We integrate pipe-handling lines, and one of our customers tests heavy steel pipe by the batch. Pipes arrive side by side in a single layer. Today each pipe is cut singly, and people lift the samples by hand beside an open cut. We need an abrasive cut-off cell that cuts a whole layer in one cycle, then takes the short samples away and sets them down unaided.

The cell stands at the end of our roller conveyor, in a hall full of sparks and grit. It connects to the site's exhaust, power and 6 bar air. The site supplies the fence. Racks in front of the cell take the samples. The customer owns grippers with a standard flange and wants to keep using them.

The maker is a special-machine builder with its own fabrication, machining, painting, electrical and assembly shops. Its usual suppliers cover castings, forgings, gears, heat treatment, mouldings, plating and circuit boards.

| Target or limit | Value |
|---|---|
| Cells a year | 3 |
| Pipe | 50 to 200 mm outside, up to 90 kg/m |
| Layer | up to 1,300 mm wide; 16 kN carried by the cell |
| Samples | 150 to 250 mm long, up to 23 kg each; six of the largest per cut |
| Conveyor | 880 mm above the floor, 1.1 m/s |
| Set-down height, in front | 0.5 to 2.1 m |
| Gripper flange | ISO 9409-1-100-6-M8 |
| Supply | 400 V three-phase, 260 kW |
| Exhaust | 18,000 m³/h through two 400 mm ducts, ending 4.5 m up |
| Air drawn in at openings | at least 0.8 m/s |
| Emergency stop, cutting tool at rest | within 4 s |
| Floor space, moving parts parked | 11 x 2.8 m |
| Height, anything moving | 7.2 m |
| Mass | 19 t |

# The design

**What one cut asks for**

Six 200 mm pipes are the heaviest layer: 6 x 3 m x 90 kg/m = 1,620 kg, or 16 kN. Most of the 260 kW goes to the wheel, so I take a 220 kW motor and a rim speed of 100 m/s. The drag on the pipe is then 220 kW / 100 m/s = 2.2 kN. If drag is 0.4 of the feed force, the feed needs 5.5 kN. That ratio is an estimate to be tested. In a cut the inverter holds the motor to 200 kW for the supply's sake, which lowers both forces by 9%; I size for the full 220 kW.

**Getting a wheel through 1,300 mm of pipe**

| Choice | Taken | Rejected, and why |
|---|---|---|
| Cut | 1,250 mm wheel, lowered beside the layer and traversed | Straight plunge: 200 mm of pipe plus a 210 mm flange radius needs √(650² + 410²) = 769 mm wheel radius, before any wear |
| Slide | Hung from an overhead deck | Rails on the base: they lie where sparks and swarf fall |
| Wheel drive | Motor along the traverse, bevel gearbox | Motor parallel to the spindle: 1,150 mm of motor leaves 290 mm inside the chamber for legs, hood and cable chain |
| Sample handling | Five-joint arm hung on a lift | Arm on the floor: it takes the place of belt and chute and needs far more reach for the high racks |

A rocker carries the wheel 996 mm from its pivot. Raised, a new wheel clears a 200 mm layer by 46 mm. Lowered 28°, the spindle stands 460 mm above the table, so a wheel worn to 955 mm still passes 17 mm below it. At that diameter 100 m/s needs 2,000 rpm, which is 3,000 rpm at the motor through 1.5:1. Reach and speed therefore run out together. The flange still clears the pipe by 50 mm, and the gearbox behind it by 28 mm.

Most of the motor lies behind the pivot, so it partly balances the gearbox: 870 kg at 0.25 m against 280 kg at 0.95 m.

Half of the 2.4 t slide and rocker at the middle of a runway (150 x 250 x 10, 3.56 m between supports) bends it 0.8 mm.

**Holding every pipe**

An anvil stands on each side of the wheel, with a press beam over it. Two 63/45 cylinders pull each beam down: 2 x 1,527 mm² x 10 MPa = 30.5 kN, taken as 30 kN. Under a full layer the 90 x 80 beam sees 6.5 kNm / 96,000 mm³ = 68 MPa and bows 1.9 mm, so a rubber strip evens out the grip. A single pipe at its middle raises that to 15 kN x 0.76 m / 96,000 mm³ = 119 MPa.

Twenty-six 50 mm pipes share that force, and friction alone may not hold one of them against the 5.5 kN feed, which pushes sideways. Side clamps therefore gather the layer and back it, but are still too weak for that. They stand 490 mm before the cut, so the presses must still keep the pipes from swinging. Their pads start 30 mm above the rollers, 5 mm above the smallest pipe's axis.

The clamps ride on a solid 100 x 120 beam, which can also press bowed pipe down. With the pads closed, 20 kN x 1.35 m gives about 122 MPa at a screw hole. A folding knee link braces the beam's middle at any height.

**Samples out, sparks down**

After the cut a flap behind the rear anvil opens. The stock feeds forward and pushes the samples off the anvil onto a cross belt. The belt brings them to a stop under the arm, and a chute beside it holds the six largest samples of a cut.

The wheel's leading rim runs downward and throws sparks into the base, where a wear plate turns them into a wheeled swarf box. Filtered air blows over the slide rails behind aprons.

A sample's turn about its own axis doesn't matter, so five joints and the lift suffice. The upper arm is 570 mm and the forearm 480 mm. A 2.1 m rack plus 0.42 m of hand and pipe puts the shoulder at 2.52 m; its lowest place is 0.81 m. That needs 1.7 m of lift, and I give 2.0 m.

**Axes: needed against given**

| Axis | Needs | Has |
|---|---|---|
| Rollers | 2.4 kN, all that steel grips (0.15 x 16 kN) | two 4 kW gearmotors, 6.9 kN; 80 mm bearings |
| Outfeed drums | 1.2 kN each | 105 Nm / 0.0825 m = 1.27 kN |
| Slide | 5.5 kN | 7 kW, 28:1, 11 kN; size 55 guides |
| Rocker | about 5.5 kNm of weight | 34 kN x 0.295 m = 10 kNm at its shortest lever |
| Side clamp | up to 5.5 kN, less the presses' friction | 0.75 kW, 40:1, 2.4 kN: missed |
| Flap | 0.33 kNm | 1.2 kNm |
| Belt | 18 Nm | 65 Nm |
| Lift | 0.45 t, 4.4 kN | 4 kW, 32:1, 7.4 kN |
| Shoulder, arm level | about 570 Nm | 610 Nm, 160:1 strain wave |
| Elbow | about 240 Nm | 380 Nm |
| Wrist | about 47 Nm | 87 Nm |

Swivel and roll turn about upright axes while the tool hangs plumb, so they only accelerate the load. Each reducer's crossed roller bearing carries the tilting load.

**Made three at a time**

No special tooling makes sense at this volume. Most shapes start as stock sections, flat plate or bar, and most weldments are machined only on their working faces.

| Pieces | Material | Process and what it asks |
|---|---|---|
| Base, posts, deck, runways | S355 | Sawn hollow sections, welded; square cuts |
| Chamber walls, skirts, hood | S235 | Laser-cut, bent or rolled |
| Anvils, liner, spark plate | 450 HB wear steel | Sawn or laser-cut; the spark plate is preheated for welding |
| Hold beam, ram, guide posts | S355 | Rail seats ground 0.5 mm deep after welding and straightening |
| Rail pads, lift guide plates | S355 | Faced after welding |
| Spindle | 42CrMo4 | Turned, milled, bearing seats ground |
| Wheel flanges | C45 | Milled in steps, ground, recessed to grip near the rim |
| Racks, pinions | 42CrMo4 | Racks milled, pinions hobbed; hardened |
| Upper arm | 6061-T6 | Milled from billet; a casting needs a pattern |
| Forearm | 6061-T6 cheeks, 5052 skins | Laser-cut, bent, welded, then bored |
| Motor cans | PA12 | Printed in nylon powder |

Guides, cylinders, gearmotors, reducers, gearbox, belt conveyor, gripper and cabinets are bought.

**Lines to things that move**

The slide's cables and hoses run in a closed steel chain of 250 mm radius. Spring reels keep the clamp cables taut. The lift's lines hang in a loop. The arm's 48 V and bus cables run outside it from socket to socket.

**Building and servicing it**

The base is levelled on jacks and fitted with rollers, table and skirts. Posts follow, then the deck with its chamber. Ducts, slide and rocker come next, then hold-down, lift, arm and cabinets.

For a wheel change the slide runs 500 mm past its park and the locked hood door opens. The crane is to lift the wheel out through the deck. That is missed so far: cables still cross the opening, and their way round it has to be worked out.

**Check against the brief**

| Target | Verdict |
|---|---|
| 3 a year | Met: no process needs volume tooling |
| Pipe 50 to 200 mm, 90 kg/m | Size met: 210 mm between roller top and rear wall, the lowest passage. Grip on small pipe missed: the last one cut takes up to 5.5 kN, its clamp backs 2.4 kN, and the presses' 60 kN / 26 = 2.3 kN on it can't hold the other 3.1 kN by friction. Stronger clamp drives or a lock must be worked out, then grip on every small pipe is to be tested |
| 1,300 mm layer, 16 kN | Met: 1,400 mm press strips, 1,410 mm window; all 16 kN at the middle of one roller gives 16 kN x 2.26 m / 4 / 383,000 mm³ = 24 MPa |
| Samples 150 to 250 mm, 23 kg, six | Six per cut and lengths met: the rear anvil's lead-in slopes at 30°, so its top lies 59 + 5 / tan 30° = 68 mm from the cut, before the shortest sample's middle at 75 mm. At 15° it would lie 78 mm away, and a sample under 156 mm would tip onto the slope and could slide into the wheel gap. 23 kg to be tested: the shoulder has only about 6% torque in hand, which a gripper some 3 kg heavier than the bought one would use up |
| 880 mm, 1.1 m/s | Met: 879.5 mm, 1.1 m/s |
| Set-down 0.5 to 2.1 m | Met: 0.39 to 2.39 m for 200 mm pipe with the arm level; for 50 mm pipe the wrist dips 45 mm below the shoulder to reach 0.5 m |
| Gripper flange | Met: six M8 on 100 mm, 63 mm bore, 8 mm pin hole. The customer must still tell us its grippers' mass and supply lines |
| 400 V, 260 kW | To be tested: with the wheel motor at its full 220 kW, ratings running in a cut would add up to 250 kW before motor losses, and 250 / 0.92 = 272 kW with about 8% lost in motors and inverter. The inverter is therefore set at start-up to hold the wheel motor to 200 kW, which gives 230 / 0.92 = 250 kW and a cut about 10% longer; the losses are estimated, so the draw must then be measured |
| Exhaust ducts | Met: two 400 mm flanges, 4.52 m up |
| 6 bar air | Connected by a 12 mm hose to service units for 10 bar; the demand is to be worked out |
| Inward air 0.8 m/s | To be tested: 5 m³/s over about 5 m² gives 1.0 m/s on average |
| Stop in 4 s | To be tested: aim 3 s; the resistor takes 450 kJ, the wheel holds 90 kJ |
| 11 x 2.8 m | Met: 9.56 x 2.52 m with the feeder cable's riser, without its run across the hall floor |
| 7.2 m high | Met: 6.43 m, lift raised |
| 19 t | Estimated at 15 t; to be weighed with the screens, as the other pieces may add up to 17 t |

I accept the hand-set gate and the lift's limit on the arm; the other points stay open:

- The chamber's ends stay open for the cutter and the air, so safety there rests on the site's fence. Protection from a burst wheel is missed: its pieces would fly out along the chamber, so steel screens must stand beyond both ends; their thickness and place are to be worked out, and the inward air measured with them in place.
- The infeed gate is set by hand for pipe size.
- Samples drop 0.45 m onto the belt: 23 kg x 9.81 m/s² x 0.45 m = 0.1 kJ each, which the belt's maker must confirm.
- Above 650 mm of lift the arm must face the front, clear of the end beam.
- The arm's joint drives are our own and need proving.

Not yet in the model that follows:

- Screens, the rerouted cables at the deck opening and stronger side clamps: these hold up its release.

design.py (build123d, millimetres) builds the pieces and their assembly, and ends with product, the parts list, where each made piece names the folder of its shop programs. Part 1 of 8:

FILE: design.py
"""Gantry abrasive cut-off cell for steel pipe, with a lift and a five-joint sample arm at its right end."""
import functools
import math
from collections import namedtuple
from contextlib import contextmanager

from build123d import *


# ================================================================ sizes
# X runs along the rollers, Y with the pipe. Sections are (across, high, wall), plates (long, wide, thick).

Fold = namedtuple("Fold", "line t radius length")  # middle line of a bent sheet
Gear = namedtuple("Gear", "module teeth width bore key key_top screw screw_at hub hub_length set_screw")
Guide = namedtuple("Guide", "rail_w rail_h width height length pitch screw screw_depth rail_screw rail_pitch")
Stop = namedtuple("Stop", "section length buffer stud at")
Servo = namedtuple("Servo", "flange gear_length motor motor_length pilot pitch screw reach gear bevel", defaults=[False])
Joint = namedtuple("Joint", "kind flange pilot circle screw count output out_z out_circle out_screw cup stator housing offset ratio rating lead longer")

PITCH = {3: 0.5, 4: 0.7, 5: 0.8, 6: 1, 8: 1.25, 10: 1.5, 12: 1.75, 14: 2, 16: 2, 20: 2.5, 24: 3}
CLEAR = {4: 4.5, 5: 5.5, 6: 6.6, 8: 9, 10: 11, 12: 13.5, 14: 15.5, 16: 17.5, 20: 22, 24: 26}
CAP_HEAD = {4: (7, 3), 5: (8.5, 4), 6: (10, 5), 8: (13, 6), 10: (16, 8), 12: (18, 10), 14: (21, 12), 16: (24, 14), 20: (30, 17)}  # ISO 4762: head, key
HEX_HEAD = {5: (8, 3.5), 6: (10, 4), 8: (13, 5.3), 10: (16, 6.4), 12: (18, 7.5), 16: (24, 10), 20: (30, 12.5), 24: (36, 15)}  # ISO 4017: flats, height
NUT_HEIGHT = {8: 6.8, 16: 14.8, 24: 21.5}  # ISO 4032
RELIEF = 1.7  # pitches off the diameter behind a thread
TIGHT, PLAY = 0.02, 0.06  # on the diameter: press fits, and pilots and pins
SEAT, SEAT_SPARE = 0.5, 3  # rails and racks lie on seats that are ground once the weldment is stress-relieved and straightened to 0.3


def grid(across, along):
    return [(a, b) for a in across for b in along]


def both(size, middle=0):
    return (middle - size / 2, middle + size / 2)


def circle(diameter, count, start=0):
    return [polar(diameter / 2, start + 360 * k / count) for k in range(count)]


def polar(radius, angle):
    return (radius * math.cos(math.radians(angle)), radius * math.sin(math.radians(angle)))


def stepped(outside, inside=(), edge=0.5):
    """The (radius, z) outline of a turned piece from rows of (diameter, from, to), with a lead-in at each outer corner."""
    inside = inside or [(0, outside[0][1], outside[-1][2])]
    corners = [(d / 2, z) for d, *span in outside for z in span] + [(d / 2, z) for d, *span in inside for z in span][::-1]
    points = []
    for a, b, c in zip(corners[-1:] + corners, corners, corners[1:] + corners[:1]):
        come, go = Vector(*b) - Vector(*a), Vector(*c) - Vector(*b)
        if b[0] and come.cross(go).Z > 0:
            points += [tuple(Vector(*b) + v.normalized() * edge)[:2] for v in (-come, go)]
        else:
            points.append(b)
    return points


def u_line(width, depth, t):
    """A U whose outside is width by depth, its back on y = 0."""
    half = (width - t) / 2
    return [(-half, depth), (-half, t / 2), (half, t / 2), (half, depth)]


# Base
MID_Y = 1060  # the machine's middle plane
BASE, BASE_Y, BASE_TOP = (200, 120, 12), 50, 280
BASE_FAR_LEFT, BASE_LEFT, BASE_FRONT_END, BASE_REAR_END = -3440, -2100, 3110, 3580
BASE_CROSS_X = (-3280, -1860, -1000, 1000, 1860, 3009)
BASE_CROSS = (*BASE[:2], 8)
FOOT, FOOT_X = (250, 150, 10), (-3280, -1680, 1680, 3009 - 40)
FLOOR_PLATE, FLOOR_PLATE_OUT, ANCHORS = (270, 240, 50), 35, grid(both(90), [-85])
JACK_BOSS, JACK_PITCH, JACK_Z, JACK_BOLTS = ((50, 50), 170), 220, 90, both(40)
PEDESTAL_RIB, PEDESTAL_RIB_X, PEDESTAL_WINDOW = (380, 310, 20), (1130, 1580, 1860), (140, 220)
PEDESTAL, PEDESTAL_X, PEDESTAL_Y, PEDESTAL_TOP = (810, 380, 20), 1465, 140, 610
BASE_WALL, CHAIN_NOTCH = (3700, 360, 15), (80, 90)
APRON, APRON_SLOPE = (2240, 385, 8), 24
BASE_PAD, WALL_PAD, WALL_PAD_Z = (510, 84, 10), (700, 80, 10), 590
BULKHEAD, BULKHEAD_X, BULKHEAD_EAR, PIPE_HOLE = (1430, 20), 1000, 160, 40
SADDLE, SADDLE_DIP, SADDLE_EYE = (1460, 600, 20), (230, 130), (90, 60)
SWARF_BOX, SWARF_BOX_AT, DRAWBAR = Fold(u_line(1830, 130, 5), 5, 8, 700), (870, 20), 970
SWARF_WHEEL, SWARF_WHEEL_OUT, SWARF_WHEEL_BASE, TRACK, TRACK_LENGTH = (120, 32), 15, 540, (160, 50, 5), 1680
SWARF_SLIDE, SWARF_SLIDE_Z, SWARF_SLIDE_SLOPE = (1780, 280, 4), 430, 42
END_X, END_RAIL_Y = 3480, 200
BUFFER_HEIGHT, BUFFER_PAD, BUFFER_PAD_Z, BUFFER_BOLTS = END_X - BASE_CROSS_X[-1] - BASE[0], (200, 420, 10), 360, (-20, 140)
CHUTE, CHUTE_AT, CHUTE_PROP_X = Fold(u_line(300, 100, 4), 4, 5, 1420), (1930, 600), 2930
REEL, REEL_X, REEL_BOLTS = (260, 40), 3245, grid(both(90), [0])

# Posts and deck
POST, POST_X, POST_Y = (150, 150, 12), 1660, 80
POST_BOLTS = grid(both(216), both(80))
POST_PLATE, CAP_PLATE, CAP_SHIFT, CAP_BOLTS = (270, 210, 25), (600, 220, 20), 140, grid(both(510), both(80))
LIFTING_HOLE, LIFTING_FROM_END = 50, 220
LEFT_X, LEFT_POST_Y, STOOL, STOOL_TOP, STOOL_PLATE = -3280, (80, 480, 2040), (250, 250, 8), 790, (300, 400, 20)
MANIFOLD, MANIFOLD_Z, MANIFOLD_PORTS = (90, 1000, 15), 2130, range(-440, 441, 220)
TIE, TIE_Z, STUB_Z = (100, 200, 6), 1470, 2255
DECK, DECK_TOP, DECK_LEFT, DECK_RIGHT, PLATFORM_LEFT = (160, 160, 12), 2870, -3000, 2914, -5650
DECK_CROSS, DECK_CROSS_X = (*DECK[:2], 8), (-5570, -4450, -3750, 1780, 2834)
STUB_LENGTH = LEFT_X - DECK_CROSS_X[2] - DECK[0]
DECK_BRACKET_X, DECK_BRACKET_LENGTH = -2550, 310
DECK_END_PLATE, DECK_END_AT, DECK_END_BOLTS = (360, 330, 20), (170, 2775), grid(both(150, 55), (-125, 130))
PLATFORM_FLOOR = (1920, 1980, 6)
LEFT_BRACE, BRACE_Z = (1230, 1130), 1580  # run, rise
RIGHT_BRACE, RIGHT_BRACE_TOP, BRACE_PACKER, BOSS_HEIGHTS = (90, 45, 8), (2690, 2790), 80, (20, 25)
SQUARE_120, SQUARE_100, SQUARE_80, SQUARE_60, SQUARE_50, SQUARE_40 = (120, 120, 6), (100, 100, 6), (80, 80, 5), (60, 60, 4), (50, 50, 4), (40, 40, 5)
RUNWAY, RUNWAY_Y, RUNWAY_X = (150, 250, 10), 310, (-3200, 1700)
RAIL_PAD, RAIL_PAD_EDGE = (2160, 145, 20), 5  # two lie end to end under each runway
RAIL_APRON = Fold([(0, 0), (112, 0), (112, -150)], 2, 3, 1950)
RAIL_APRON_X, RAIL_APRON_Z, PURGE_HOLE, PURGE_HOLE_X, PURGE_HOLE_Z, PURGE_PORT = -1210, 2685, 18, range(-3000, 601, 300), 2655, (50, 56)

# Spark chamber
WALL_Y, CHAMBER_Z, CHAMBER_WALL, GATE_OPENING = 330, 1090, (3200, 1780, 10), (1410, 1320)
JAMB, JAMB_AT = (100, 150, 6), (1650, 365)
CHAIN_JAMB_Y = 1845  # the rear left one stands clear of the energy chain
HEADER, ROOF, ROOF_X = (1540, 170, 10), (4100, 1540, 6), 350
CHAMBER_TAB, POST_TAB, TAB_Z, TAB_BOLTS = (130, 1260, 10), (70, 1260, 15), 2050, range(-550, 551, 220)
TROUGH, TROUGH_NOTCH = Fold([(-615, 0), (-350, -265), (350, -265), (615, 0)], 8, 16, 640), (120, 180)
TROUGH_FLANGE = ([(-770, 40), (-770, -40), (-400, -345), (400, -345), (770, -40), (770, 40), (620, 40), (610, 0), (347, -260), (-347, -260), (-610, 0), (-620, 40)], 12)
TROUGH_SILL = (385, -312)  # the sill's half length and height
LINER, LINER_BOLTS = (3160, 190, 10), grid(range(-1470, 1471, 210), [-35]) + grid(range(-1470, 1471, 490), [45])
WALL_STRIP, WALL_STRIP_Z, WALL_STRIP_BOLTS = (3040, 140, 10), 1380, grid(range(-1485, 1486, 165), [-40]) + grid(range(-1350, 1351, 300), [40])
LONG_ROW_HOLE = 12.5  # for M10, in rows 3 m long
GATE, GATE_HANGER, GATE_HANGER_X, GATE_SLOT, GATE_STUD_Z = Fold([(2, 0), (2, 358), (120, 358)], 4, 5, 1400), (250, 1340, 12), 815, (430, 90), 2250
GATE_WASHER, GATE_ROD, GATE_ROD_OUT = (120, 20), (16, 540), 9
GATE_BAR, GATE_BAR_X, GATE_BAR_Z = (12, 880), -700, 2280
RECESS = Fold(u_line(1740, 116, 3), 3, 4, 1530)
KNEE_NOTCH = [(-60, 0), (-60, 195, 10), (85, 195, 10), (85, 140), (280, 0)]  # above the opening
LATCH_Z, LATCH_SCREWS, LATCH_BOLT, LATCH_OUT = 690, grid(both(110), both(40)), (14, 290), 12  # heights from a hanger's foot
LEDGE, LEDGE_Z, LEDGE_BRACKET = (240, 60, 15), 520, (210, 130, 120, 8)
WEAR_PIN, WEAR_PIN_PITCH = (20, 260), 170
SKIRT_T, PIPE_WINDOW_Z, SKIRT_NOTCH = 4, 860, (1370, 1540, 830)
CURTAIN, CURTAIN_SLITS, CURTAIN_HEM, CURTAIN_SCREWS = (1400, 235, 4), range(-600, 601, 100), 30, grid(range(-650, 651, 260), [0])
STOCK_SENSOR_Y = 1725
GAUGE_BRACKET, GAUGE_Z, GAUGE_PITCH = (90, 130, 8), 1430, 60

# Above the deck
MAST_Y, MAST_LEG, SEAT_PLATE, MAST_ARM, MAST_LOW_Z, TIE_LENGTH = 210, (430, 430), (300, 230, 15), 1000, 3490, 800
MAST_STRUT_Y, MAST_STEP, DUCT_CARRIER = (820, 1220), (160, 300, 10), (480, 80, 12)
FAN, FAN_X, FAN_Y, FAN_HEIGHT, FAN_BOLTS = (540, 110), 160, 1040, 290, grid(both(170), both(300))
FAN_OUTLET, FAN_INLET, FAN_MOTOR = (80, 230), (270, 50), (150, 230)
DUCT, DUCT_BEND, DUCT_SEGMENT, DUCT_END, DUCT_LONG, DUCT_SHORT = (400, 2), 22.5, 140, 125, 470, 150
DUCT_AT, DUCT_UP_HEADING, DUCT_DOWN_HEADING = (765, 400, 3620), 116, 68
DUCT_FLANGE, DUCT_CIRCLE, DUCT_GASKET, GASKET_SQUEEZE, DUCT_STAY = (540, 8), 480, 4, 1, (26, 2)
COLLAR_TURN, DUCT_STRAP, DUCT_STRAP_AT = 15, (60, 6), (-75, 212)  # the strap's place along and beside the run
COLLAR_BOLTS = circle(DUCT_CIRCLE, 4, COLLAR_TURN + 11.25)
MESH_X, MESH_Y, MESH_TOP = range(-4200, 1801, 1200), 2030, 5170
MESH, MESH_PITCH, MESH_WIRE, SMALL_PLATE = (1140, 2220), (95, 45), 6, (150, 90, 10)
FRAME_X, FRAME_Y, FRAME_TOP = 2650, 90, 4710
SHELF_WALL, SHELF_FLOOR, SHELF_Y, SHELF_Z = (600, 400, 10), (340, 600, 10), 160, 3310
LOW_MESH = (900, 330)
TRAY_BEAM_X, TRAY_BEAM_Z, TRAY_Y, TRAY_Z, TRAY_LEFT = (-2700, 2120), 4900, -70, 4890, -3020
TRAY, SHORT_TRAY = Fold(u_line(200, 60, 1.5), 1.5, 2, 1322), Fold(u_line(200, 60, 1.5), 1.5, 2, 1130)
TRAY_SCREWS, SHORT_TRAY_SCREWS, TRAY_SLOT, TRAY_SLOPE, LOW_TRAY_Z = (420, 1120), (40, 600, 890, 1090), (40, 12, 100), 49, 4670
HANGER_X, HANGER_LENGTH = (-1800, -1500), 250
TOWER, TOWER_X, TOWER_Y = Fold(u_line(620, 300, 4), 4, 6, 2200), -3010, 200
TOWER_CORNER_AT, TOWER_TIE_Z = (-3395, 325), (3650, 4250, 4850)
TOWER_SIDE, TOWER_SIDE_Z, TOWER_COLUMN, TOWER_COLUMN_Y, TOWER_COLUMN_TOP = (340, 1310, 6), 4135, (150, 250, 6), (760, 1065), 4900
TERMINAL_BOX, TERMINAL_BOX_AT = (690, 490, 250), (-3055, 4375)
COOLER, COOLER_AT, BOX_BOLTS = (510, 400, 200), (-2965, 3330), grid(both(360), both(300))
JUNCTION_BOX, JUNCTION_BOLTS = (220, 380, 96), grid([0], both(200))
CONTROLLER, PLINTH_HEIGHT, CONTROLLER_AT = (570, 720, 690), 190, (-5355, 430)
INVERTER, INVERTER_AT = (520, 800, 2230), (-5380, 1200)
POWER_PACK, POWER_PACK_AT = (700, 600, 450), (-4080, 1400)
CABINET_BOLTS = grid(both(160), both(360))
SIDE_UNIT, SIDE_UNIT_BOLTS, RESISTOR_AT = (400, 280, 500), grid(both(240), both(160)), (-5130, 1810)
OIL_COOLER, OIL_COOLER_AT = (640, 280, 335), (-2940, 830, BASE_TOP + TIE_LENGTH + SQUARE_60[1] + CAP_PLATE[2])
EARTH_AT = (-4850, 1560)
GUARD_POST, GUARD_POST_X, GUARD_POST_LENGTH = 32, (-5380, -3950), 1370
GUARD_BOARD, GUARD_BOARD_LENGTH, GUARD_BOARD_Z = (28, 140), 2250, (3520, 3940)

# Rollers
ROLLER, ROLLER_LENGTH, ROLLER_Y, ROLLER_Z = (219, 12), 2020, 130, 770
JOURNAL, SHOULDER_D, SPROCKET_BORE = 80, 90, 60
STUB_STEPS = [(SHOULDER_D, -60, 80), (JOURNAL + TIGHT, 80, 165)]
ROLLER_STUB, IDLE_STUB = stepped([*STUB_STEPS, (SPROCKET_BORE - PLAY, 165, 420)], edge=1), stepped(STUB_STEPS, edge=1)
ROLLER_KEY = (18, 23, 335, 415)  # DIN 6885: width, floor from the axis, from, to
PLUMMER, PLUMMER_HEIGHT, PLUMMER_BOLTS, PLUMMER_X = (340, 100, 35), 100, 280, 1130
SPROCKET_D, CHAIN_X, ROLLER_DRIVE_AT, ROLLER_DRIVE_BOLTS, TAKE_UP = 130, 1410, (626, 660), grid(both(180), (-320, 60)), 30
ROLLER_GUARD, ROLLER_GUARD_X = (280, 310, 6), 1320
DRUM, DRUM_Y, DRUM_FOOT, DRUM_SCREWS = (165, 1900), (1260, 1620), (60, 36, 30), 38

# Cutting table: an anvil and a press beam on each side of the wheel, then a flap over the sample conveyor
ANVIL, ANVIL_Y, ANVIL_DROP, ANVIL_LEAD, ANVIL_SCREWS = (2040, 120, 100), (415, 725), 0.5, (5, 30), 50
PRESS_BEAM, PRESS_STRIP, PRESS_Z, PRESS_STROKE, PRESS_SPAN = (1620, 90, 80), (1400, 70, 20), 1100, 180, 1520
PRESS_CYLINDER, PRESS_PISTON, PRESS_GLAND, PRESS_ROD, PRESS_PORTS_Z = (90, 90, 330), (63, 50), 60, 45, (490, 660)
PRESS_FLANGE, PRESS_BOLTS = (160, 90, 25), grid(both(125), both(55))
FLAP, FLAP_Y, FLAP_HEEL, FLAP_DROP, FLAP_RANGE = (1400, 365, 10), 1140, 15, 3, 90
FLAP_SHAFT, FLAP_SHAFT_X, FLAP_KEY, FLAP_BOLTS = 50, (-1140, 1055), (14, 19.5, -1130, -1040), grid(both(111), both(111))
CONVEYOR, CONVEYOR_X, CONVEYOR_Y, CONVEYOR_WINDOW, CONVEYOR_STOP_X = (350, 190, 4), (-880, 3120), 960, (360, 400), 3160
CONVEYOR_SILL = (30, 28)  # the stop's low step: its length, and its height over the belt
CONVEYOR_DRUM, CONVEYOR_AXLE, CONVEYOR_DRUM_Z, BELT_T, CONVEYOR_CLEAT = (120, 330), 30, 80, 8, (140, 50, 20)

# Guides and gearing
GUIDE_25, GUIDE_55 = Guide(23, 22, 48, 40, 84, 35, 6, 8, 6, 60), Guide(53, 44, 100, 80, 167, 75, 12, 18, 14, 120)
GUIDE_35 = Guide(34, 31, 70, 55, 124, 50, 8, 16, 8, 80)
GEAR_3, GEAR_4 = Gear(3, 24, 30, 22, 6, 13.8, 8, -5, 44, 13, 5), Gear(4, 25, 40, 55, 16, 31.8, 10, -6, 80, 40, 12)  # DIN 6885 keyways
BACKLASH, RACK_PITCH = 0.15, 240  # the pitch of a rack's screws, at most
CLAMP_SERVO = Servo(110, 100, 80, 140, 70, 70, 8, 25, GEAR_3)
SLIDE_SERVO = Servo(190, 200, 180, 380, 130, 150, 12, 63, GEAR_4)
LIFT_SERVO = Servo(190, 100, 150, 290, 130, 150, 12, 63, GEAR_4, True)
SERVO_SCREW_LENGTH = {8: 30, 12: 40}
SMALL_STOP, LARGE_STOP = Stop((30, 35), 25, 30, 8, 19), Stop((50, 75), 50, 70, 12, 42)

# Hold-down and side clamps
BEAM, BEAM_Y, BEAM_Z, HOLD_STROKE = (100, 120), 145, 1510, 380
SLIDER, SLIDER_Z, SLIDER_X, GUIDE_SHIM = (120, 120, 10), (1020, 2260), 1543, (52, 60, 2.5)
HOLD_RAIL_Y, HOLD_BLOCK_Z = 120, (1130, 2190)
CYLINDER_AT, CYLINDER, CYLINDER_ROD, ROD_LUG = (1515, 33, 1300), (140, 96, 760), 36, (115, 200, 20)
CYLINDER_EAR, CYLINDER_BOLTS = (10, 40, 130), grid([0], (*range(-110, 0, 30), *range(780, 871, 30)))
CYLINDER_COVER, CYLINDER_COVER_Z, CYLINDER_COVER_SCREWS = (96, 610, 3), 440, grid(both(70), (-285, 0, 285))
CABLE_REEL, CABLE_REEL_Y, REEL_OUTLET, CABLE_REEL_BOLTS = (170, 340, 70), 160, (24, 140, 105), grid([0], both(160))  # the outlet's diameter, height and length
TOP_GUARD, TOP_GUARD_X, TOP_GUARD_Y = Fold([(-172, 200), (-172, 3), (175, 3)], 6, 10, 390), 1395, -10
TOP_LID, LID_SCREWS = (290, 340, 3), grid(both(240), both(280))
GUARD_CLEAT, GUARD_CLEAT_SCREWS = (20, 20, 320), range(-120, 121, 60)
HEAD_BLOCK, HEAD_BLOCK_X, HEAD_BLOCK_Y, HEAD_BLOCK_LENGTH, HEAD_TUBE, HEAD_TUBE_Z = (100, 200, 8), 380, 165, 230, (89, 5), 2530
HEAD_RAIL, HEAD_RAIL_LENGTH, HEAD_RAIL_Z = (30, 3), 1330, 2494
HEAD_BEARER_Y = 223
CLAMP_X, CLAMP_STROKE, CLAMP_BLOCKS, CLAMP_RACK_TEETH, CLAMP_RACK_Y = 1115, 895, 130, 105, 120
CARRIAGE, CARRIAGE_SHELF, SHELF_TOP = (280, 425, 15), (280, 160, 15), 1627
MOTOR_BOX, MOTOR_BOX_HEIGHT = (260, 160, 6), 270
MOTOR_BOX_COVER, MOTOR_BOX_SCREWS = Fold([(-1.5, -320), (-1.5, 6.5), (165, 6.5)], 3, 4, 280), grid(both(220), (40, 140, 240))
CLAMP_BLOCK, CLAMP_BLOCK_Z, CLAMP_END, CLAMP_FLOOR, CLAMP_SKIRT = (220, 200, 10), (1125, 1380 + SEAT), 15, 25, (70, 40)
CLAMP_FLOOR_BOLTS, CARRIAGE_BOLTS = grid(both(160), both(140)), grid((-80, 0, 80), (1230, 1355))
PAD_Z, PAD_STEM, PAD_SHIFT = 910, 70, (55, 25)  # set inward and forward on their blocks, the pads close to 50
CLAMP_PAD = (280, 90)
KNEE_ARM, KNEE_LINK, KNEE_Y, KNEE_PINS_Z, KNEE_ARM_ENDS = (160, 80, 8), 685, 396, (1640, 2440), (95, 180)  # from a pin to a square end, and to the mitred one
KNEE_EYE, KNEE_CHEEK, KNEE_PACKER, KNEE_LUG = (136, 20), (360, 120, 12), (100, 80), 75
KNEE_BORE, KNEE_BUSH, KNEE_FLOAT, KNEE_HEAD, KNEE_HEAD_SCREWS = 40, (46, 54, 3), 1, (76, 10), circle(58, 3, 90)

# Cutter. Its frame stands at the pivot: x to the wheel, y up, z to the front.
PIVOT_AT, SLIDE_RANGE, ROCKER_RANGE = (-2500, 2050), (-500, 2500), 28
SLIDE_RAIL_Y, SLIDE_BLOCKS = 275, 900
SLIDE_PLATE, SLIDE_PLATE_Y, SLIDE_RACK_Y, SLIDE_RACK_TEETH, SLIDE_PINION_X = (1120, 980, 25), 50, 365, 248, -290
LEG, LEG_Z, LEG_PLATE = (250, 100, 12), 350, (360, 140, 25)
PIVOT_SHAFT = stepped([(JOURNAL + TIGHT, -395, -310), (SHOULDER_D, -310, 310), (JOURNAL + TIGHT, 310, 395)], edge=1)
SPINDLE_AT, ROCKER_INSIDE, ROCKER_T = (950, -300), 245, 25
ROCKER_SIDE = [(-200, -520), (760, -520), (1130, -470, 60), (1130, -130, 60), (760, -70), (110, 85, 60), (-110, 85, 60), (-200, -250)]
ROCKER_TOOLING = grid((600, 1090), (-420, -180))  # they hold a side on the mill's table
ROCKER_WALL, ROCKER_WALL_X, ROCKER_BOLTS, ROCKER_PILOT, ROCKER_FLOOR = (490, 440, 25), (250, 750), grid(both(280), both(280)), 250, (950, 540, 20)
MAIN_MOTOR, MOTOR_SHAFT, GEARBOX, GEARBOX_SHAFT, COUPLING = (430, 1000), 75, 350, 60, (200, 310)
MOTOR_COWL = (520, 700, 150, 150)  # height, length, overhang, radius
TILT_ANCHOR, TILT_PIN, TILT_Z, TILT_EYE, TILT_LUG = (290, 370), (500, -300), -330, 40, (220, 150, 25)
TILT_STUD = stepped([(70, -25, 40), (TILT_EYE - PLAY, 40, 80.5)], edge=1)
SPINDLE = stepped([(60, -345, -314), (65 + TIGHT, -314, -270), (80 - PLAY, -270, 200), (100 + TIGHT, 200, 346), (115, 346, 378),
                   (100 - PLAY, 378, 496), (80, 496, 535), (70, 535, 560)], edge=1)
SPINDLE_SEATS, SPINDLE_FLATS = (65, 100, 115), (27.5, 537, 560)  # ground seats; flats for a 55 spanner: floor from the axis, shoulder, end
SPINDLE_KEY, FLANGE_KEY, FLANGE_KEY_TOP = (22, 31, -80, 80), (28, 40, 380, 450), 56.4
FRONT_HOUSING = stepped([(200 - PLAY, -20, 0), (260, 0, 90)], [(125, -20, -7), (104, -7, 10), (166, 10, 30), (180, 30, 90)], 1)
FRONT_CAP = stepped([(180 - PLAY, -14, 0), (260, 0, 14), (200, 14, 30)], [(166, -14, 0), (119, 0, 3), (140, 3, 16), (171, 16, 30)], 1)
REAR_PAIR_WIDTH, REAR_CAP_GAP = 46, 0.3  # the lock nut clamps the pair's inner rings; the cap bears on the outer ones, clear of the housing
REAR_HOUSING_LENGTH = 80 - REAR_CAP_GAP
REAR_HOUSING = stepped([(150 - PLAY, -25, 0), (210, 0, REAR_HOUSING_LENGTH)], [(100, -25, -14), (84, -14, -5), (110, -5, 0), (120, 0, REAR_HOUSING_LENGTH)], 1)
REAR_CAP = stepped([(120 - PLAY, -34, 0), (210, 0, 14)], [(106, -34, 2), (40, 2, 14)], 1)
FRONT_CIRCLE, REAR_CIRCLE = 230, 180
WHEEL, WHEEL_Z = (1250, 100, 12), 454
FLANGE_D, FLANGE_RECESS, FLANGE_HOLES, BLOTTER_T = 420, (320, 1.5), circle(145, 4, 45), 0.5  # a third of the wheel
OUTER_FLANGE = [(FLANGE_D, 18), (260, 36)]  # diameter and height of each step
INNER_FLANGE = [*OUTER_FLANGE, (170, 75.5)]
HOOD_R, HOOD_T, HOOD_ARC, HOOD_Z, HOOD_WIDTH, HOOD_HUB = 660, 10, (10, 200), 392, 120, 190
HOOD_POSTS, HOOD_POST_D = ((-240, 150), (-240, -120), (-560, 150), (-560, -120)), 70
DOOR_R, DOOR_RIM, DOOR_EDGE, DOOR_SPLIT, DOOR_GAP, DOOR_RANGE = 720, 60, 300, (63.5, 64), 2, 90
HINGE_X, HINGE_PITCH, HINGE_LUG, LOCK, LOCK_AT, LOCK_SCREWS, TONGUE_AT = -720, 360, (60, 20), (40, 190, 50), (694, 61), (-70, -10), 72
HINGE_PIN, HINGE_SHOULDER, HINGE_THREAD, THRUST_WASHER = 25, 25, 27, (44, 26, 2)  # ISO 7379
CHAIN_END, CHAIN_WALL, CHAIN_END_BOLTS, CHAIN_R, CHAIN_Y, CHAIN_MOUTH, CHAIN_SPARE = (120, 154, 80), 10, grid(both(70), both(80)), 250, 1680, -510, 100
CHAIN_TROUGH, CHAIN_BRACKET, CHAIN_HANGER_X = Fold(u_line(170, 60, 3), 3, 3, 1720), (140, 160, 10), -2150

# Column, lift and shield
COLUMN, COLUMN_AT, COLUMN_TOP, COLUMN_PLATE, COLUMN_BOLTS = (150, 250, 10), (3009, 225), 4320, (200, 390, 25), grid(both(110), both(325))
RAM, RAM_X, RAM_Z, LIFT_RANGE = (150, 250, 12), 3214, (1452, 4560), (-250, 1750)
LIFT_RAILS, LIFT_BLOCK_Z, GUIDE_PLATE = 150, (3330, 4200), (230, 140, 15 + SEAT)
LIFT_RACK_Y, LIFT_RACK_TEETH, LIFT_PINION_Z = 210, 170, 3450
LIFT_PLATE, LIFT_ARM, LIFT_PACKER = (345, 260, 20), (440, 260, 20), (110, 300, 20)
LIFT_BUFFER_X, LIFT_BUFFER_STROKE, LIFT_LANDING_AT = 3190, 35, (3170, 400)  # behind the ram; the rails run on for the buffer's stroke
AIR_BAR, AIR_BAR_X, AIR_BAR_Z = (70, 50, 6), 3208, (1455, 4550)
AIR_CLAMP, AIR_CLAMP_SCREWS, AIR_CLAMP_Z = (120, 90, 62), 92, (1500, *range(2620, 4371, 250))
AIR_CLAMP_SEAT, WASHER_T, LARGE_WASHER_T = 40, 1.6, 2.5
LARGE_GAUGE, LARGE_GAUGE_Z, SMALL_GAUGE, SMALL_GAUGE_Z = 130, (1635, 2370), 100, (1870, 2130)
SWITCH_BOX, SWITCH_BOX_Z, SWITCH_BOX_BOLTS = (80, 130, 70), (3330, 3990, 4250), grid([0], both(90))
RAM_TWIN_AT, RAM_ROD, RAM_RODS, RAM_HEAD_AT = (3435, 140), 20, ((3316, 116), (3344, 146)), (3320, 218)
AIR_BAR_CAP, SILENCER_PITCH = 12, 34
CROSSBAR_Z, CROSSBAR_Y, CROSSBAR_LENGTH, CROSSBAR_END = 1655, -120, 305, (70, 270, 10)
CROSSBAR_STUB_X, CROSSBAR_STUB_Y, CROSSBAR_BRACKET = 3490, (-155, -30), (78, 170, 25)  # the bracket's width, rear edge and thickness
VALVE_BOX, VALVE_BOX_AT, VALVE_BOX_BOLTS, NOZZLE_PITCH = (190, 255, 65), (3685, 1605), 120, 190
SHIELD, SHIELD_X, SHIELD_Y = Fold(u_line(440, 30, 3), 3, 4, 2510), 3610, -10
SHIELD_BEAM, SHIELD_BEAM_X, SHIELD_BEAM_Y, SHIELD_Z = (80, 140, 6), (3390, 3910), 20, 2400
SHIELD_ARM = (255, 165)  # run, rise
SHIELD_SCREW_X, SHIELD_SCREWS = -200, range(75, 2436, 590)
END_BEAM_X, END_BEAM_LENGTH, END_POST_Y, END_STOOL_TOP = 3620, 1740, 1720, BASE_TOP + STUB_LENGTH + STOOL_PLATE[2]
END_HEAD_SHIFT, GUSSET = 55, (60, 220, 12)

# Arm
SWIVEL_AT, POT, POT_SCREWS = (3345, 168, 1250), (196, 182), [polar(90, a) for a in (-118, -90, -62, 22, 54, 86, 118)]
ARM_HEADING, SHOULDER_BACK, TURRET_HALF = 58, 40, 72  # the arm's plane, from +X toward +Y; the shoulder lies behind the swivel's axis
SWIVEL_HEADINGS = (108, -108)  # the swivel ends short of the ram and the column on each side
UPPER_ARM, UPPER_ARM_ENDS, UPPER_ARM_T, UPPER_ARM_ANGLE = 570, (84, 70), 70, 49
FOREARM, FOREARM_T, FOREARM_ANGLE = 480, 230, -60
FOREARM_HEAD, FOREARM_HALF, FOREARM_NECK, FOREARM_NOSE = 94, 67, 110, ((20, 67), (72, 28))  # half widths at elbow and shank; corners beyond the wrist
FOREARM_WINDOW, FOREARM_SKIN_T, WELD_LAND, WRIST_SOCKET_X = (130, 390, 80), 3, 4, 220
LINK_FLOOR, LINK_EDGE, LINK_RIM = 15, 14, 11  # floor, bevel, and the flat that a cover lies on
HAND_REACH = 150  # from the wrist's axis to the tool's
COVER_WALL, CAN_LENGTH, KNUCKLE_T, KNUCKLE_RIM, SPIGOT, SOCKET_HOLE, SOCKET_PITCH = 3, 182, 20, 11, 32, 20.4, 1.5
# Strain wave units of sizes 50, 40 and 25 with frameless motors; a rating is (rated Nm, peak Nm, degrees a second)
HEAVY = Joint("Heavy", 190, 158, 174, 8, 12, 133, 58, 84, 14, 124, 115, 135, 48, 160, (610, 920, 60), 43, 15)
LARGE = Joint("Large", 160, 127, 144, 8, 8, 100, 46, 68, 10, 98, 94, 112, 80, 160, (380, 760, 60), 29.5, 0)
SMALL = Joint("Small", 107, 86, 96, 5, 8, 64, 36, 48, 6, 62, 68, 85, 105, 100, (87, 200, 180), 29.5, 0)
# Along a joint's axis, from the face of the reducer's flange
REDUCER_Z, FRONT_BEARING_Z, STATOR_Z, REAR_BEARING_Z, SHIELD_FACE_Z, BRAKE_Z, BOARD_Z = -20, -40, (-84, -44), -98, -92, -101, -136
ROTOR_END, ROTOR_SEATS = -130, (17,)  # the seats are ground
ROTOR_STEPS = [(17 + TIGHT / 2, -99, -88), (22, -88, -80), (30 - PLAY, -80, -48), (34, -48, -44), (22, -44, -40), (17 + TIGHT / 2, -40, -18), (14 - PLAY, -18, -2)]
ROTOR_SHAFT, HEAVY_SHAFT = (stepped([(12 - PLAY, ROTOR_END - more, -99), *ROTOR_STEPS]) for more in (0, HEAVY.longer))
ROTOR_FLATS, HEAVY_FLATS = (((5, -108, ROTOR_END - more), (6, -18, -2)) for more in (0, HEAVY.longer))  # floor from the axis, shoulder, end
HEAVY_BRAKE_SIZE = (74, 30)
BOARD_D, BOARD_T, BOARD_CIRCLE, BOARD_PLUG = 72, 1.6, 58, (0, -8)

# Sizes that follow from the others
BASE_Z, DECK_Z, DECK_UNDER = BASE_TOP - BASE[1] / 2, DECK_TOP - DECK[1] / 2, DECK_TOP - DECK[1]
POST_Z = PEDESTAL_TOP + POST_PLATE[2]
POST_LENGTH = DECK_UNDER - CAP_PLATE[2] - POST_Z
LEFT_POST_LENGTH = DECK_UNDER - STOOL_TOP - 2 * POST_PLATE[2]
COLUMN_Z = BASE_TOP + 2 * COLUMN_PLATE[2]
PAD_UNDER = DECK_TOP - RUNWAY[1] - RAIL_PAD[2]
SLIDE_UNDER = PAD_UNDER - GUIDE_55.height - SLIDE_PLATE[2]
ANVIL_TOP = ROLLER_Z + ROLLER[0] / 2 - ANVIL_DROP
BULKHEAD_TOP, FLAP_Z = ANVIL_TOP - ANVIL[2], ANVIL_TOP - FLAP_DROP - FLAP[2] - FLAP_SHAFT / 2
WHEEL_Y = MID_Y - WHEEL_Z - WHEEL[2] / 2
CARRIAGE_Y = BEAM_Y + BEAM[0] / 2 - SEAT + GUIDE_25.height
CLAMP_Y = CARRIAGE_Y - CLAMP_BLOCK[1] / 2
TILT_LENGTH = math.dist(TILT_ANCHOR, TILT_PIN)
KNEE_ANGLE = math.degrees(math.asin((KNEE_PINS_Z[1] - KNEE_PINS_Z[0]) / 2 / KNEE_LINK))
HOLD_RAIL = (HOLD_BLOCK_Z[0] - GUIDE_25.length / 2, HOLD_BLOCK_Z[1] + GUIDE_25.length / 2 + HOLD_STROKE)
CLAMP_RAIL, LOW_RAIL = (both(CLAMP_BLOCKS + guide.length + CLAMP_STROKE, CLAMP_X - CLAMP_STROKE / 2) for guide in (GUIDE_25, GUIDE_35))
SLIDE_RAIL = [PIVOT_AT[0] + end + travel for end, travel in zip(both(SLIDE_BLOCKS + GUIDE_55.length), SLIDE_RANGE)]
LIFT_RAIL = (LIFT_BLOCK_Z[0] - GUIDE_25.length / 2 - LIFT_RANGE[1], LIFT_BLOCK_Z[1] + GUIDE_25.length / 2 - LIFT_RANGE[0] + LIFT_BUFFER_STROKE)


def mesh_distance(gear):
    """From the middle of a rack to its pinion's axis."""
    return gear.width / 2 - gear.module + gear.module * gear.teeth / 2


def rack_screws(gear, teeth):
    length = teeth * math.pi * gear.module
    count = round(length / 250) + 1
    return [length / 2 + (k - (count - 1) / 2) * min(RACK_PITCH, 10 * ((length - 100) // (10 * (count - 1)))) for k in range(count)]


def rack_span(gear, teeth, start):
    return (start, start + teeth * math.pi * gear.module)


def rail_screws(guide, span):
    length = span[1] - span[0]
    count = int((length - 30) // guide.rail_pitch)
    return [length / 2 + (k - count / 2) * guide.rail_pitch for k in range(count + 1)]


def pinion_blank(gear):
    return stepped([(gear.hub, -gear.hub_length, 0), (gear.module * (gear.teeth + 2), 0, gear.width)], [(gear.bore, -gear.hub_length, gear.width)])


def duct_run(count, middle):
    """Sideways and upright length of an S of mitred segments, count in each bend."""
    legs = [polar(2 * DUCT_SEGMENT, DUCT_BEND * k) for k in range(1, count + 1)] + [polar(middle, DUCT_BEND * (count + 1))]
    return sum(leg[1] for leg in legs), 2 * DUCT_END + sum(leg[0] for leg in legs)


CLAMP_PINION_Y, SLIDE_PINION_Y, LIFT_PINION_Y = CLAMP_RACK_Y + mesh_distance(GEAR_3), SLIDE_RACK_Y + mesh_distance(GEAR_4), LIFT_RACK_Y + mesh_distance(GEAR_4)
HOLD_RAIL_SCREWS, CLAMP_RAIL_SCREWS, LIFT_RAIL_SCREWS = (rail_screws(GUIDE_25, span) for span in (HOLD_RAIL, CLAMP_RAIL, LIFT_RAIL))
SLIDE_RAIL_SCREWS, LOW_RAIL_SCREWS, RAIL_PAD_X = rail_screws(GUIDE_55, SLIDE_RAIL), rail_screws(GUIDE_35, LOW_RAIL), sum(SLIDE_RAIL) / 2
CLAMP_RACK_X = CLAMP_X - (CLAMP_RACK_TEETH - 5) * math.pi * GEAR_3.module
SLIDE_RACK_X = PIVOT_AT[0] + SLIDE_PINION_X - 44 * math.pi * GEAR_4.module
LIFT_RACK_Z = LIFT_PINION_Z - 145 * math.pi * GEAR_4.module
DUCT_RISER, DUCT_DROP = duct_run(2, DUCT_LONG), duct_run(3, DUCT_SHORT)
DUCT_TOP = DUCT_AT[2] + 2 * DUCT_GASKET + DUCT_RISER[1] + DUCT_FLANGE[1]
DUCT_FOOT = [a + b for a, b in zip(DUCT_AT, polar(DUCT_DROP[0], DUCT_DOWN_HEADING))]
DUCT_HEAD = [a + b for a, b in zip(DUCT_AT, polar(DUCT_RISER[0], DUCT_UP_HEADING))]
CARRIER_BOLTS = [Vector(side * DUCT_HEAD[0], DUCT_HEAD[1], DUCT_TOP) + Vector(*polar(DUCT_CIRCLE / 2, 90 + side * (DUCT_UP_HEADING - 22.5) + 11.25)) for side in (-1, 1)]
STAY_ANGLE = math.degrees(math.atan2(DUCT_RISER[0], DUCT_RISER[1] - 2 * DUCT_FLANGE[1]))

# ================================================================ materials and stock shapes

S355, S235, C45, ALLOY, ALUMINIUM = "structural steel S355", "mild steel S235", "steel C45", "alloy steel 42CrMo4", "aluminium 6061-T6"
BLUE, YELLOW, GREY, DARK, BLACK, WHITE = "#2b73c4 paint", "#d9c22e paint", "#b4bac0 paint", "#3a3c40 paint", "#151517 paint", "#eceef0 paint"
BEIGE, OLIVE, PALE, SLATE, ZINC, BRIGHT = "#b9a08a paint", "#8f8f78 paint", "#d3d7dc paint", "#7d8085 paint", "zinc steel", "steel"
UP, DOWN, LEFT, RIGHT, FRONT, BACK = (0, 0, 1), (0, 0, -1), (-1, 0, 0), (1, 0, 0), (0, -1, 0), (0, 1, 0)
ON, UNDER = (Align.CENTER, Align.CENTER, Align.MIN), (Align.CENTER, Align.CENTER, Align.MAX)
PIECES, MAKERS = {}, {}
Drill = namedtuple("Drill", "d points normal depth blind", defaults=(UP, None, False))  # blind: a tapped hole with its core hole below


def register(function, **entry):
    name = function.__name__[len("make_"):].replace("_", " ").capitalize()
    PIECES[name], MAKERS[name] = entry, functools.cache(function)
    return MAKERS[name]


def made(material=S355, finish=BLUE, **more):
    return lambda function: register(function, folder=function.__name__[len("make_"):], material=material, finish=finish, **more)


def bought(name, finish, grams, material="steel", **more):
    return lambda function: register(function, bought=name, finish=finish, grams=grams, material=material, **more)


def thread(d, start, end, male=False, pitch=None):
    return {"male": male, "d": d, "pitch": pitch or PITCH[d], "from": list(start), "to": list(end)}


def threads(*drills):
    return [thread(h.d, Vector(*p), Vector(*p) - Vector(h.normal) * h.depth) for h in drills for p in h.points]


def level(points, z):
    return [(x, y, z) for x, y in points]


def wall(section, normal, d, points):
    """Holes through one wall of a tube along Z, or blind threads in a solid bar; points are (across, along)."""
    depth = (section[2] + 1,) if len(section) == 3 else (2 * d, True)
    return Drill(d, [(normal[0] * section[0] / 2, a, z) if normal[0] else (a, normal[1] * section[1] / 2, z) for a, z in points], normal, *depth)


def tooling_holes(size):
    """They hold a plate on the mill's table."""
    return Drill(CLEAR[6], grid(both(size[0] - 40), both(size[1] - 40)))


def drill(*drills):
    """Cuts holes in the part being built."""
    for h in drills:
        with Locations(*[Plane(Vector(*p), z_dir=h.normal).location for p in h.points]):
            Cylinder(h.d / 2, h.depth or 2000, align=UNDER if h.depth else Align.CENTER, mode=Mode.SUBTRACT)
            if h.blind:
                Cylinder(round(h.d - PITCH[h.d], 1) / 2, h.depth + 3 * PITCH[h.d], align=UNDER, mode=Mode.SUBTRACT)


def mitre(length, start, end):
    """Saws both ends of the bar being built; an angle leans the cut about Y."""
    for z, angle, keep in ((0, start, Keep.TOP), (length, end, Keep.BOTTOM)):
        split(bisect_by=Plane((0, 0, z), z_dir=(-math.tan(math.radians(angle)), 0, 1)), keep=keep)


def tube(section, length, *drills, start=0, end=0):
    """Hollow section along Z: (across, high, wall), or round (diameter, wall)."""
    with BuildPart() as part:
        with BuildSketch(Plane.XY.offset(-section[0])):
            if len(section) == 3:
                across, high, t = section
                RectangleRounded(across, high, 1.5 * t)
                RectangleRounded(across - 2 * t, high - 2 * t, 0.5 * t, mode=Mode.SUBTRACT)
            else:
                Circle(section[0] / 2)
                Circle(section[0] / 2 - section[1], mode=Mode.SUBTRACT)
        extrude(amount=length + 2 * section[0])
        mitre(length, start, end)
        drill(*drills)
    return part.part


def brace(section, run, rise):
    """A tube from an upright face to a level one."""
    angle = math.degrees(math.atan2(rise, run))
    return tube(section, math.hypot(run, rise), start=angle, end=angle - 90)


def outline(points):
    """A sketch through corners (x, y) or (x, y, radius)."""
    with BuildSketch() as sketch:
        Polygon(*[p[:2] for p in points], align=None)
        for p in points:
            if len(p) == 3:
                fillet(sketch.vertices().sort_by_distance(p[:2])[0], p[2])
    return sketch.sketch


def block(size, *drills, corner=0):
    """A plate or bar (x, y, z), standing on the middle of its underside."""
    with BuildPart() as part:
        Box(*size, align=ON)
        if corner:
            fillet(part.edges().filter_by(Axis.Z), corner)
        drill(*drills)
    return part.part


def plate(points, t, *drills):
    with BuildPart() as part:
        extrude(outline(points), t, dir=UP)
        drill(*drills)
    return part.part


def disc(d, t, *drills, bore=0):
    with BuildPart() as part:
        Cylinder(d / 2, t, align=ON)
        if bore:
            Hole(bore / 2)
        drill(*drills)
    return part.part


def turned(profile, *drills):
    with BuildPart() as part:
        revolve(Plane.XZ * outline(profile), Axis.Z)
        drill(*drills)
    return part.part


def bent(fold, *drills):
    """Sheet along Z, bent at each corner of its middle line."""
    points = [Vector(*p) for p in fold.line]
    ways = [(b - a).normalized() for a, b in zip(points, points[1:])]
    sides = {1: [], -1: []}
    for point, come, go in zip(points, ways[:1] + ways, ways + ways[-1:]):
        left, turn = Vector(UP).cross(come + go) / (1 + come.dot(go)), come.cross(go).Z
        for side, corners in sides.items():
            radius = [fold.radius + fold.t * (side * turn < 0)] if abs(turn) > 1e-6 else []
            corners.append((*tuple(point + left * (side * fold.t / 2))[:2], *radius))
    return plate(sides[-1] + sides[1][::-1], fold.length, *drills)


def keyway(width, floor, start, end, turn=0):
    """A closed keyway in the shaft being built, turned from its +X side."""
    with BuildSketch() as slot:
        with Locations((0, (start + end) / 2)):
            SlotOverall(end - start, width, rotation=90)
    extrude(Rot(0, 0, turn) * (Plane.YZ.offset(floor) * slot.sketch), 40, mode=Mode.SUBTRACT)


def key(seat, height):
    width, floor, start, end = seat
    with BuildPart() as part:
        with BuildSketch(Plane.YZ.offset(floor)):
            with Locations((0, (start + end) / 2)):
                SlotOverall(end - start, width, rotation=90)
        extrude(amount=height)
    return part.part


def boss(d, start, end, at=(0, 0), mode=Mode.ADD):
    """A round step along Z on the part being built."""
    with Locations((*at, start)):
        Cylinder(d / 2, end - start, align=ON, mode=mode)


def lump(x, y, z, mode=Mode.ADD):
    """A square step on the part being built, between pairs of coordinates."""
    with Locations((x[0], y[0], z[0])):
        Box(x[1] - x[0], y[1] - y[0], z[1] - z[0], align=Align.MIN, mode=mode)


def seated(bar, section, *seats):
    """A bar or tube along Z with seats (face, across, width, span); the rail or rack is lined up along one edge of each."""
    with BuildPart() as part:
        add(bar)
        for normal, across, width, span in seats:
            middle = wall(section, normal, 0, [(across + SEAT_SPARE / 2, sum(span) / 2)]).points[0]
            with BuildSketch(Plane(middle, x_dir=UP, z_dir=normal)):
                Rectangle(span[1] - span[0] + 8 * SEAT_SPARE, width + SEAT_SPARE)
            extrude(amount=-SEAT, mode=Mode.SUBTRACT)
    return part.part


@functools.cache
def make_screw(standard, d, length):
    with BuildPart() as part:
        Cylinder(d / 2, length, align=UNDER)
        if standard == "ISO4017":
            with BuildSketch():
                RegularPolygon(HEX_HEAD[d][0] / 2, 6, major_radius=False)
            extrude(amount=HEX_HEAD[d][1])
        elif standard == "ISO4762":
            Cylinder(CAP_HEAD[d][0] / 2, d, align=ON)
            with BuildSketch(Plane.XY.offset(d)):
                RegularPolygon(CAP_HEAD[d][1] / 2, 6, major_radius=False)
            extrude(amount=-0.55 * d, mode=Mode.SUBTRACT)
        elif standard == "ISO4026":
            with BuildSketch():
                RegularPolygon(d / 4, 6, major_radius=False)
            extrude(amount=-0.4 * length, mode=Mode.SUBTRACT)
        else:
            Cylinder(3.3, 2.6, align=ON)
    return part.part

@functools.cache
def make_nut(d):
    with BuildPart() as part:
        with BuildSketch():
            RegularPolygon(HEX_HEAD[d][0] / 2, 6, major_radius=False)
            Circle(d / 2, mode=Mode.SUBTRACT)
        extrude(amount=NUT_HEIGHT[d])
    return part.part


# ================================================================ base

BASE_SPAN = 2 * (MID_Y - BASE_Y) - BASE[0]
PAD_BOLTS, WALL_PAD_BOLTS = (-200, -70, 70, 200), (-320, -215, -55, 55, 215, 320)


@made(finish=DARK)
def make_foot():
    return tube(FOOT, BASE_TOP - BASE[1] - FLOOR_PLATE[2])


@made(finish=DARK)
def make_floor_plate():
    """A sole block for two M20 anchors of the foundation. The jacks level the base on it, and the foot is then welded down."""
    return block(FLOOR_PLATE, Drill(CLEAR[20], ANCHORS), corner=10)


def jack_taps(side, start, feet):
    return wall(BASE, side, 12, grid(JACK_BOLTS, [x - start for foot in feet for x in both(JACK_PITCH, foot)]))


@made()
def make_front_base_beam():
    return tube(BASE, BASE_FRONT_END - BASE_LEFT, wall(BASE, LEFT, 10, [(0, x - BASE_LEFT) for x in PAD_BOLTS]), jack_taps(LEFT, BASE_LEFT, FOOT_X[1:]))


@made()
def make_rear_base_beam():
    return tube(BASE, BASE_REAR_END - BASE_LEFT, jack_taps(RIGHT, BASE_LEFT, FOOT_X[1:]))


@made()
def make_left_base_beam():
    return tube(BASE, BASE_LEFT - BASE_FAR_LEFT, jack_taps(LEFT, BASE_FAR_LEFT, FOOT_X[:1]))


@made()
def make_base_cross_beam():
    return tube(BASE_CROSS, BASE_SPAN)


@made()
def make_end_rail():
    return tube(BASE, BASE_Y + BASE[0] / 2 + BASE_SPAN - END_RAIL_Y)


@made()
def make_base_stub():
    """Two tie the end rail to the base, the rear one with the hose reel; a third stands on it and carries the buffer."""
    return tube(BASE, BUFFER_HEIGHT, wall(BASE, FRONT, 10, grid([0], [BUFFER_PAD_Z + z - BASE_TOP for z in BUFFER_BOLTS])),
                wall(BASE, LEFT, 10, [(z, REEL_X + x - BASE_CROSS_X[-1] - BASE[0] / 2) for x, z in REEL_BOLTS]))


@made()
def make_jack_boss():
    return block((*JACK_BOSS[0], JACK_BOSS[1]), Drill(24, [(0, 0)], DOWN, 70, True), Drill(CLEAR[12], [(0, 0, BASE_Z - JACK_Z + z) for z in JACK_BOLTS], FRONT))


@made()
def make_pedestal_rib():
    return block(PEDESTAL_RIB)


@made()
def make_pedestal_end():
    with BuildPart() as part:
        with BuildSketch():
            Rectangle(*PEDESTAL_RIB[:2])
            RectangleRounded(*PEDESTAL_WINDOW, 15, mode=Mode.SUBTRACT)
        extrude(amount=PEDESTAL_RIB[2])
    return part.part


@made()
def make_pedestal_top():
    return block(PEDESTAL, Drill(20, [(POST_X - PEDESTAL_X + x, POST_Y - PEDESTAL_Y + y) for x, y in POST_BOLTS]))


@made()
def make_base_wall():
    with BuildPart() as part:
        with BuildSketch():
            Rectangle(*BASE_WALL[:2])
            with Locations((CHAIN_X, BASE_WALL[1] / 2)):  # the chain passes here
                RectangleRounded(CHAIN_NOTCH[0], 2 * CHAIN_NOTCH[1], 15, mode=Mode.SUBTRACT)
        extrude(amount=BASE_WALL[2])
        drill(Drill(10, grid(WALL_PAD_BOLTS, [WALL_PAD_Z - BASE_TOP - BASE_WALL[1] / 2])))
    return part.part


@made()
def make_apron():
    return block(APRON)


@made(finish=GREY)
def make_base_pad():
    """Docking face for the conveyor."""
    return block(BASE_PAD, Drill(CLEAR[10], grid(PAD_BOLTS, [0])))


@made(finish=GREY)
def make_wall_pad():
    return block(WALL_PAD, Drill(CLEAR[10], grid(WALL_PAD_BOLTS, [0])))


def conveyor_window():
    """Corners of the opening in a plate's lower edge"""
    (front, rear), high = both(CONVEYOR_WINDOW[0], CONVEYOR_Y - MID_Y), CONVEYOR_WINDOW[1]
    return [(front, 0), (front, high, 30), (rear, high, 30), (rear, 0)]


@made()
def make_bulkhead():
    """The flap's shaft drops into its ear; a roller gearmotor shifts in its slots to tension the chain."""
    half, top, (y, z) = BULKHEAD[0] / 2, BULKHEAD_TOP - BASE_TOP, (FLAP_Y - MID_Y, FLAP_Z - BASE_TOP)
    (front, rear), tip = both(BULKHEAD_EAR, y), z + BULKHEAD_EAR / 2
    taps = [Drill(d, [(s, top, BULKHEAD[1] / 2) for place in places for s in both(pitch, place - MID_Y)], BACK, 24, True) for d, places, pitch in ((12, ANVIL_Y, ANVIL_SCREWS), (10, DRUM_Y, DRUM_SCREWS))]
    with BuildPart() as part:
        extrude(outline([(-half, 0), *conveyor_window(), (half, 0), (half, top), (rear, top), (rear, tip, 10), (front, tip, 10), (front, top), (-half, top)]), BULKHEAD[1], dir=UP)
        with BuildSketch():
            with Locations((y, tip)):
                SlotCenterToCenter(BULKHEAD_EAR, FLAP_SHAFT + 6, rotation=90)
            with Locations(*[(side * (MID_Y - ROLLER_DRIVE_AT[0] + a), ROLLER_DRIVE_AT[1] - BASE_TOP + b) for side in (-1, 1) for a, b in ROLLER_DRIVE_BOLTS]):
                SlotCenterToCenter(TAKE_UP, CLEAR[12] + 1)
        extrude(amount=BULKHEAD[1], mode=Mode.SUBTRACT)
        drill(Drill(14, [(y + a, z + b) for a, b in FLAP_BOLTS]), Drill(PIPE_HOLE, [(a - MID_Y, b - BASE_TOP) for a, b in grid(ANVIL_Y, PRESS_PORTS_Z)]), *taps)
    return part.part


@bought("push-in grommet for a hole of 40, bore 30", "black rubber", 20, "rubber FKM")
def make_grommet():
    return turned(stepped([(PIPE_HOLE, -BULKHEAD[1], 0), (PIPE_HOLE + 10, 0, 4)], [(PIPE_HOLE - 10, -BULKHEAD[1], 4)]))


@made()
def make_saddle():
    (x, y), (run, dip) = (SADDLE[0] / 2, SADDLE[1]), SADDLE_DIP
    with BuildPart() as part:
        extrude(outline([(-x, 0), *conveyor_window(), (x, 0), (x, y), (x - run, y - dip, 40), (run - x, y - dip, 40), (-x, y)]), SADDLE[2], dir=UP)
        with BuildSketch():
            with Locations(*grid((90 - x, x - 90), [330])):
                SlotOverall(*SADDLE_EYE, rotation=90)
        extrude(amount=SADDLE[2], mode=Mode.SUBTRACT)
    return part.part


SPARK_PLATE = Fold([(3, 0), (3, -270), (180, -447)], 6, 25, 180)
SWARF_HALF, SWARF_AXLE_Z = SWARF_BOX.line[-1][0] + SWARF_BOX.t / 2, TRACK[2] + SWARF_WHEEL[0] / 2
AXLE_END = SWARF_WHEEL_OUT + SWARF_WHEEL[1] + 4


@made("wear steel 450 HB", DARK)
def make_spark_plate():
    """Meets the flattest sparks and turns them down into the swarf box"""
    return bent(SPARK_PLATE)


@made(S235, DARK)
def make_swarf_slide():
    """Sheds what falls in front of the wheel into the swarf box"""
    return block(SWARF_SLIDE)


@made(S235, DARK)
def make_swarf_box():
    """Stands under the wheel, and rolls out on the floor under the rear beam."""
    return bent(SWARF_BOX, Drill(CLEAR[16], [(0, SWARF_AXLE_Z - SWARF_BOX_AT[1], z) for z in both(SWARF_WHEEL_BASE, SWARF_BOX.length / 2)], RIGHT))


@made(S235, DARK)
def make_swarf_box_end():
    """With two eyes for the crane."""
    return block((2 * SWARF_HALF, SWARF_BOX.line[-1][1], SWARF_BOX.t), Drill(40, grid(both(1400), [20])), corner=10)


@made(finish=DARK)
def make_drawbar():
    return tube(SQUARE_40, DRAWBAR)


WHEEL_UNIT = "steel wheel 120 x 32 with sealed ball bearings on an M16 stud, 4 kN"


@bought(WHEEL_UNIT, ZINC, 450, threads=[thread(16, (0, 0, 0), (0, 0, -24), True)])
def make_swarf_axle():
    return turned(stepped([(16, -24, 0), (50, 0, SWARF_WHEEL_OUT - PLAY), (20 - PLAY, SWARF_WHEEL_OUT - PLAY, AXLE_END - 4 + PLAY), (32, AXLE_END - 4 + PLAY, AXLE_END)]))


@bought(WHEEL_UNIT, DARK, 1900)
def make_swarf_wheel():
    span = (SWARF_WHEEL_OUT, SWARF_WHEEL_OUT + SWARF_WHEEL[1])
    return turned(stepped([(SWARF_WHEEL[0], *span)], [(20, *span)], 1))


@made(finish=DARK)
def make_swarf_track():
    return channel(TRACK, 0, TRACK_LENGTH)


@made()
def make_buffer_lid():
    return block((*BASE[:2], 10), corner=18)


@made(finish=DARK)
def make_buffer_pad():
    return block(BUFFER_PAD, Drill(CLEAR[10], grid([0], BUFFER_BOLTS)))


@made(S235)
def make_sample_chute():
    """The arm lays each sample across its high end, and it rolls down to the others: it takes the six largest of one cut."""
    return bent(CHUTE)


@bought("flat air hose reel 260, 6 bar", GREY, 4000)
def make_hose_reel():
    d, width = REEL
    return turned(stepped([(130, 0, 12), (d - 30, 12, 16), (130, 16, width - 6), (d, width - 6, width)]), Drill(CLEAR[10], REEL_BOLTS))


# ================================================================ posts and deck

DECK_SPAN = 2 * (MID_Y - POST_Y) - DECK[0]
STOP_BUTTON_BOLTS, FRONT_BUTTON_Z, BUTTON_Z = grid(both(100), [0]), 960, 1400


def lifting_holes(length):
    return [wall(POST, side, LIFTING_HOLE, grid([0], (LIFTING_FROM_END, length - LIFTING_FROM_END))) for side in (FRONT, BACK)]


def button_taps(side, z):
    return wall(POST, side, 6, [(y, z - POST_Z + x) for x, y in STOP_BUTTON_BOLTS])


@made()
def make_post():
    return tube(POST, POST_LENGTH, *lifting_holes(POST_LENGTH), button_taps(FRONT, BUTTON_Z))


def guide_post(side, *drills):
    rail = grid([HOLD_RAIL_Y - POST_Y], [HOLD_RAIL[0] + s - POST_Z for s in HOLD_RAIL_SCREWS])
    cylinder = [(CYLINDER_AT[1] + y - POST_Y, CYLINDER_AT[2] + z - POST_Z) for y, z in CYLINDER_BOLTS]
    post = tube(POST, POST_LENGTH, wall(POST, side, GUIDE_25.rail_screw, rail), wall(POST, side, 10, cylinder), *lifting_holes(POST_LENGTH), *drills)
    return seated(post, POST, (side, HOLD_RAIL_Y - POST_Y, GUIDE_25.rail_w, [z - POST_Z for z in HOLD_RAIL]))


@made()
def make_left_guide_post():
    return guide_post(RIGHT)


@made()
def make_right_guide_post():
    return guide_post(LEFT, button_taps(FRONT, FRONT_BUTTON_Z))


@made()
def make_left_post():
    return tube(POST, LEFT_POST_LENGTH, *lifting_holes(LEFT_POST_LENGTH))


@made()
def make_end_post():
    length = SHIELD_Z - SQUARE_120[1] - SEAT_PLATE[2] - END_STOOL_TOP - POST_PLATE[2]
    return tube(POST, length, wall(POST, FRONT, LIFTING_HOLE, grid([0], range(150, 900, 150))), button_taps(RIGHT, BUTTON_Z))
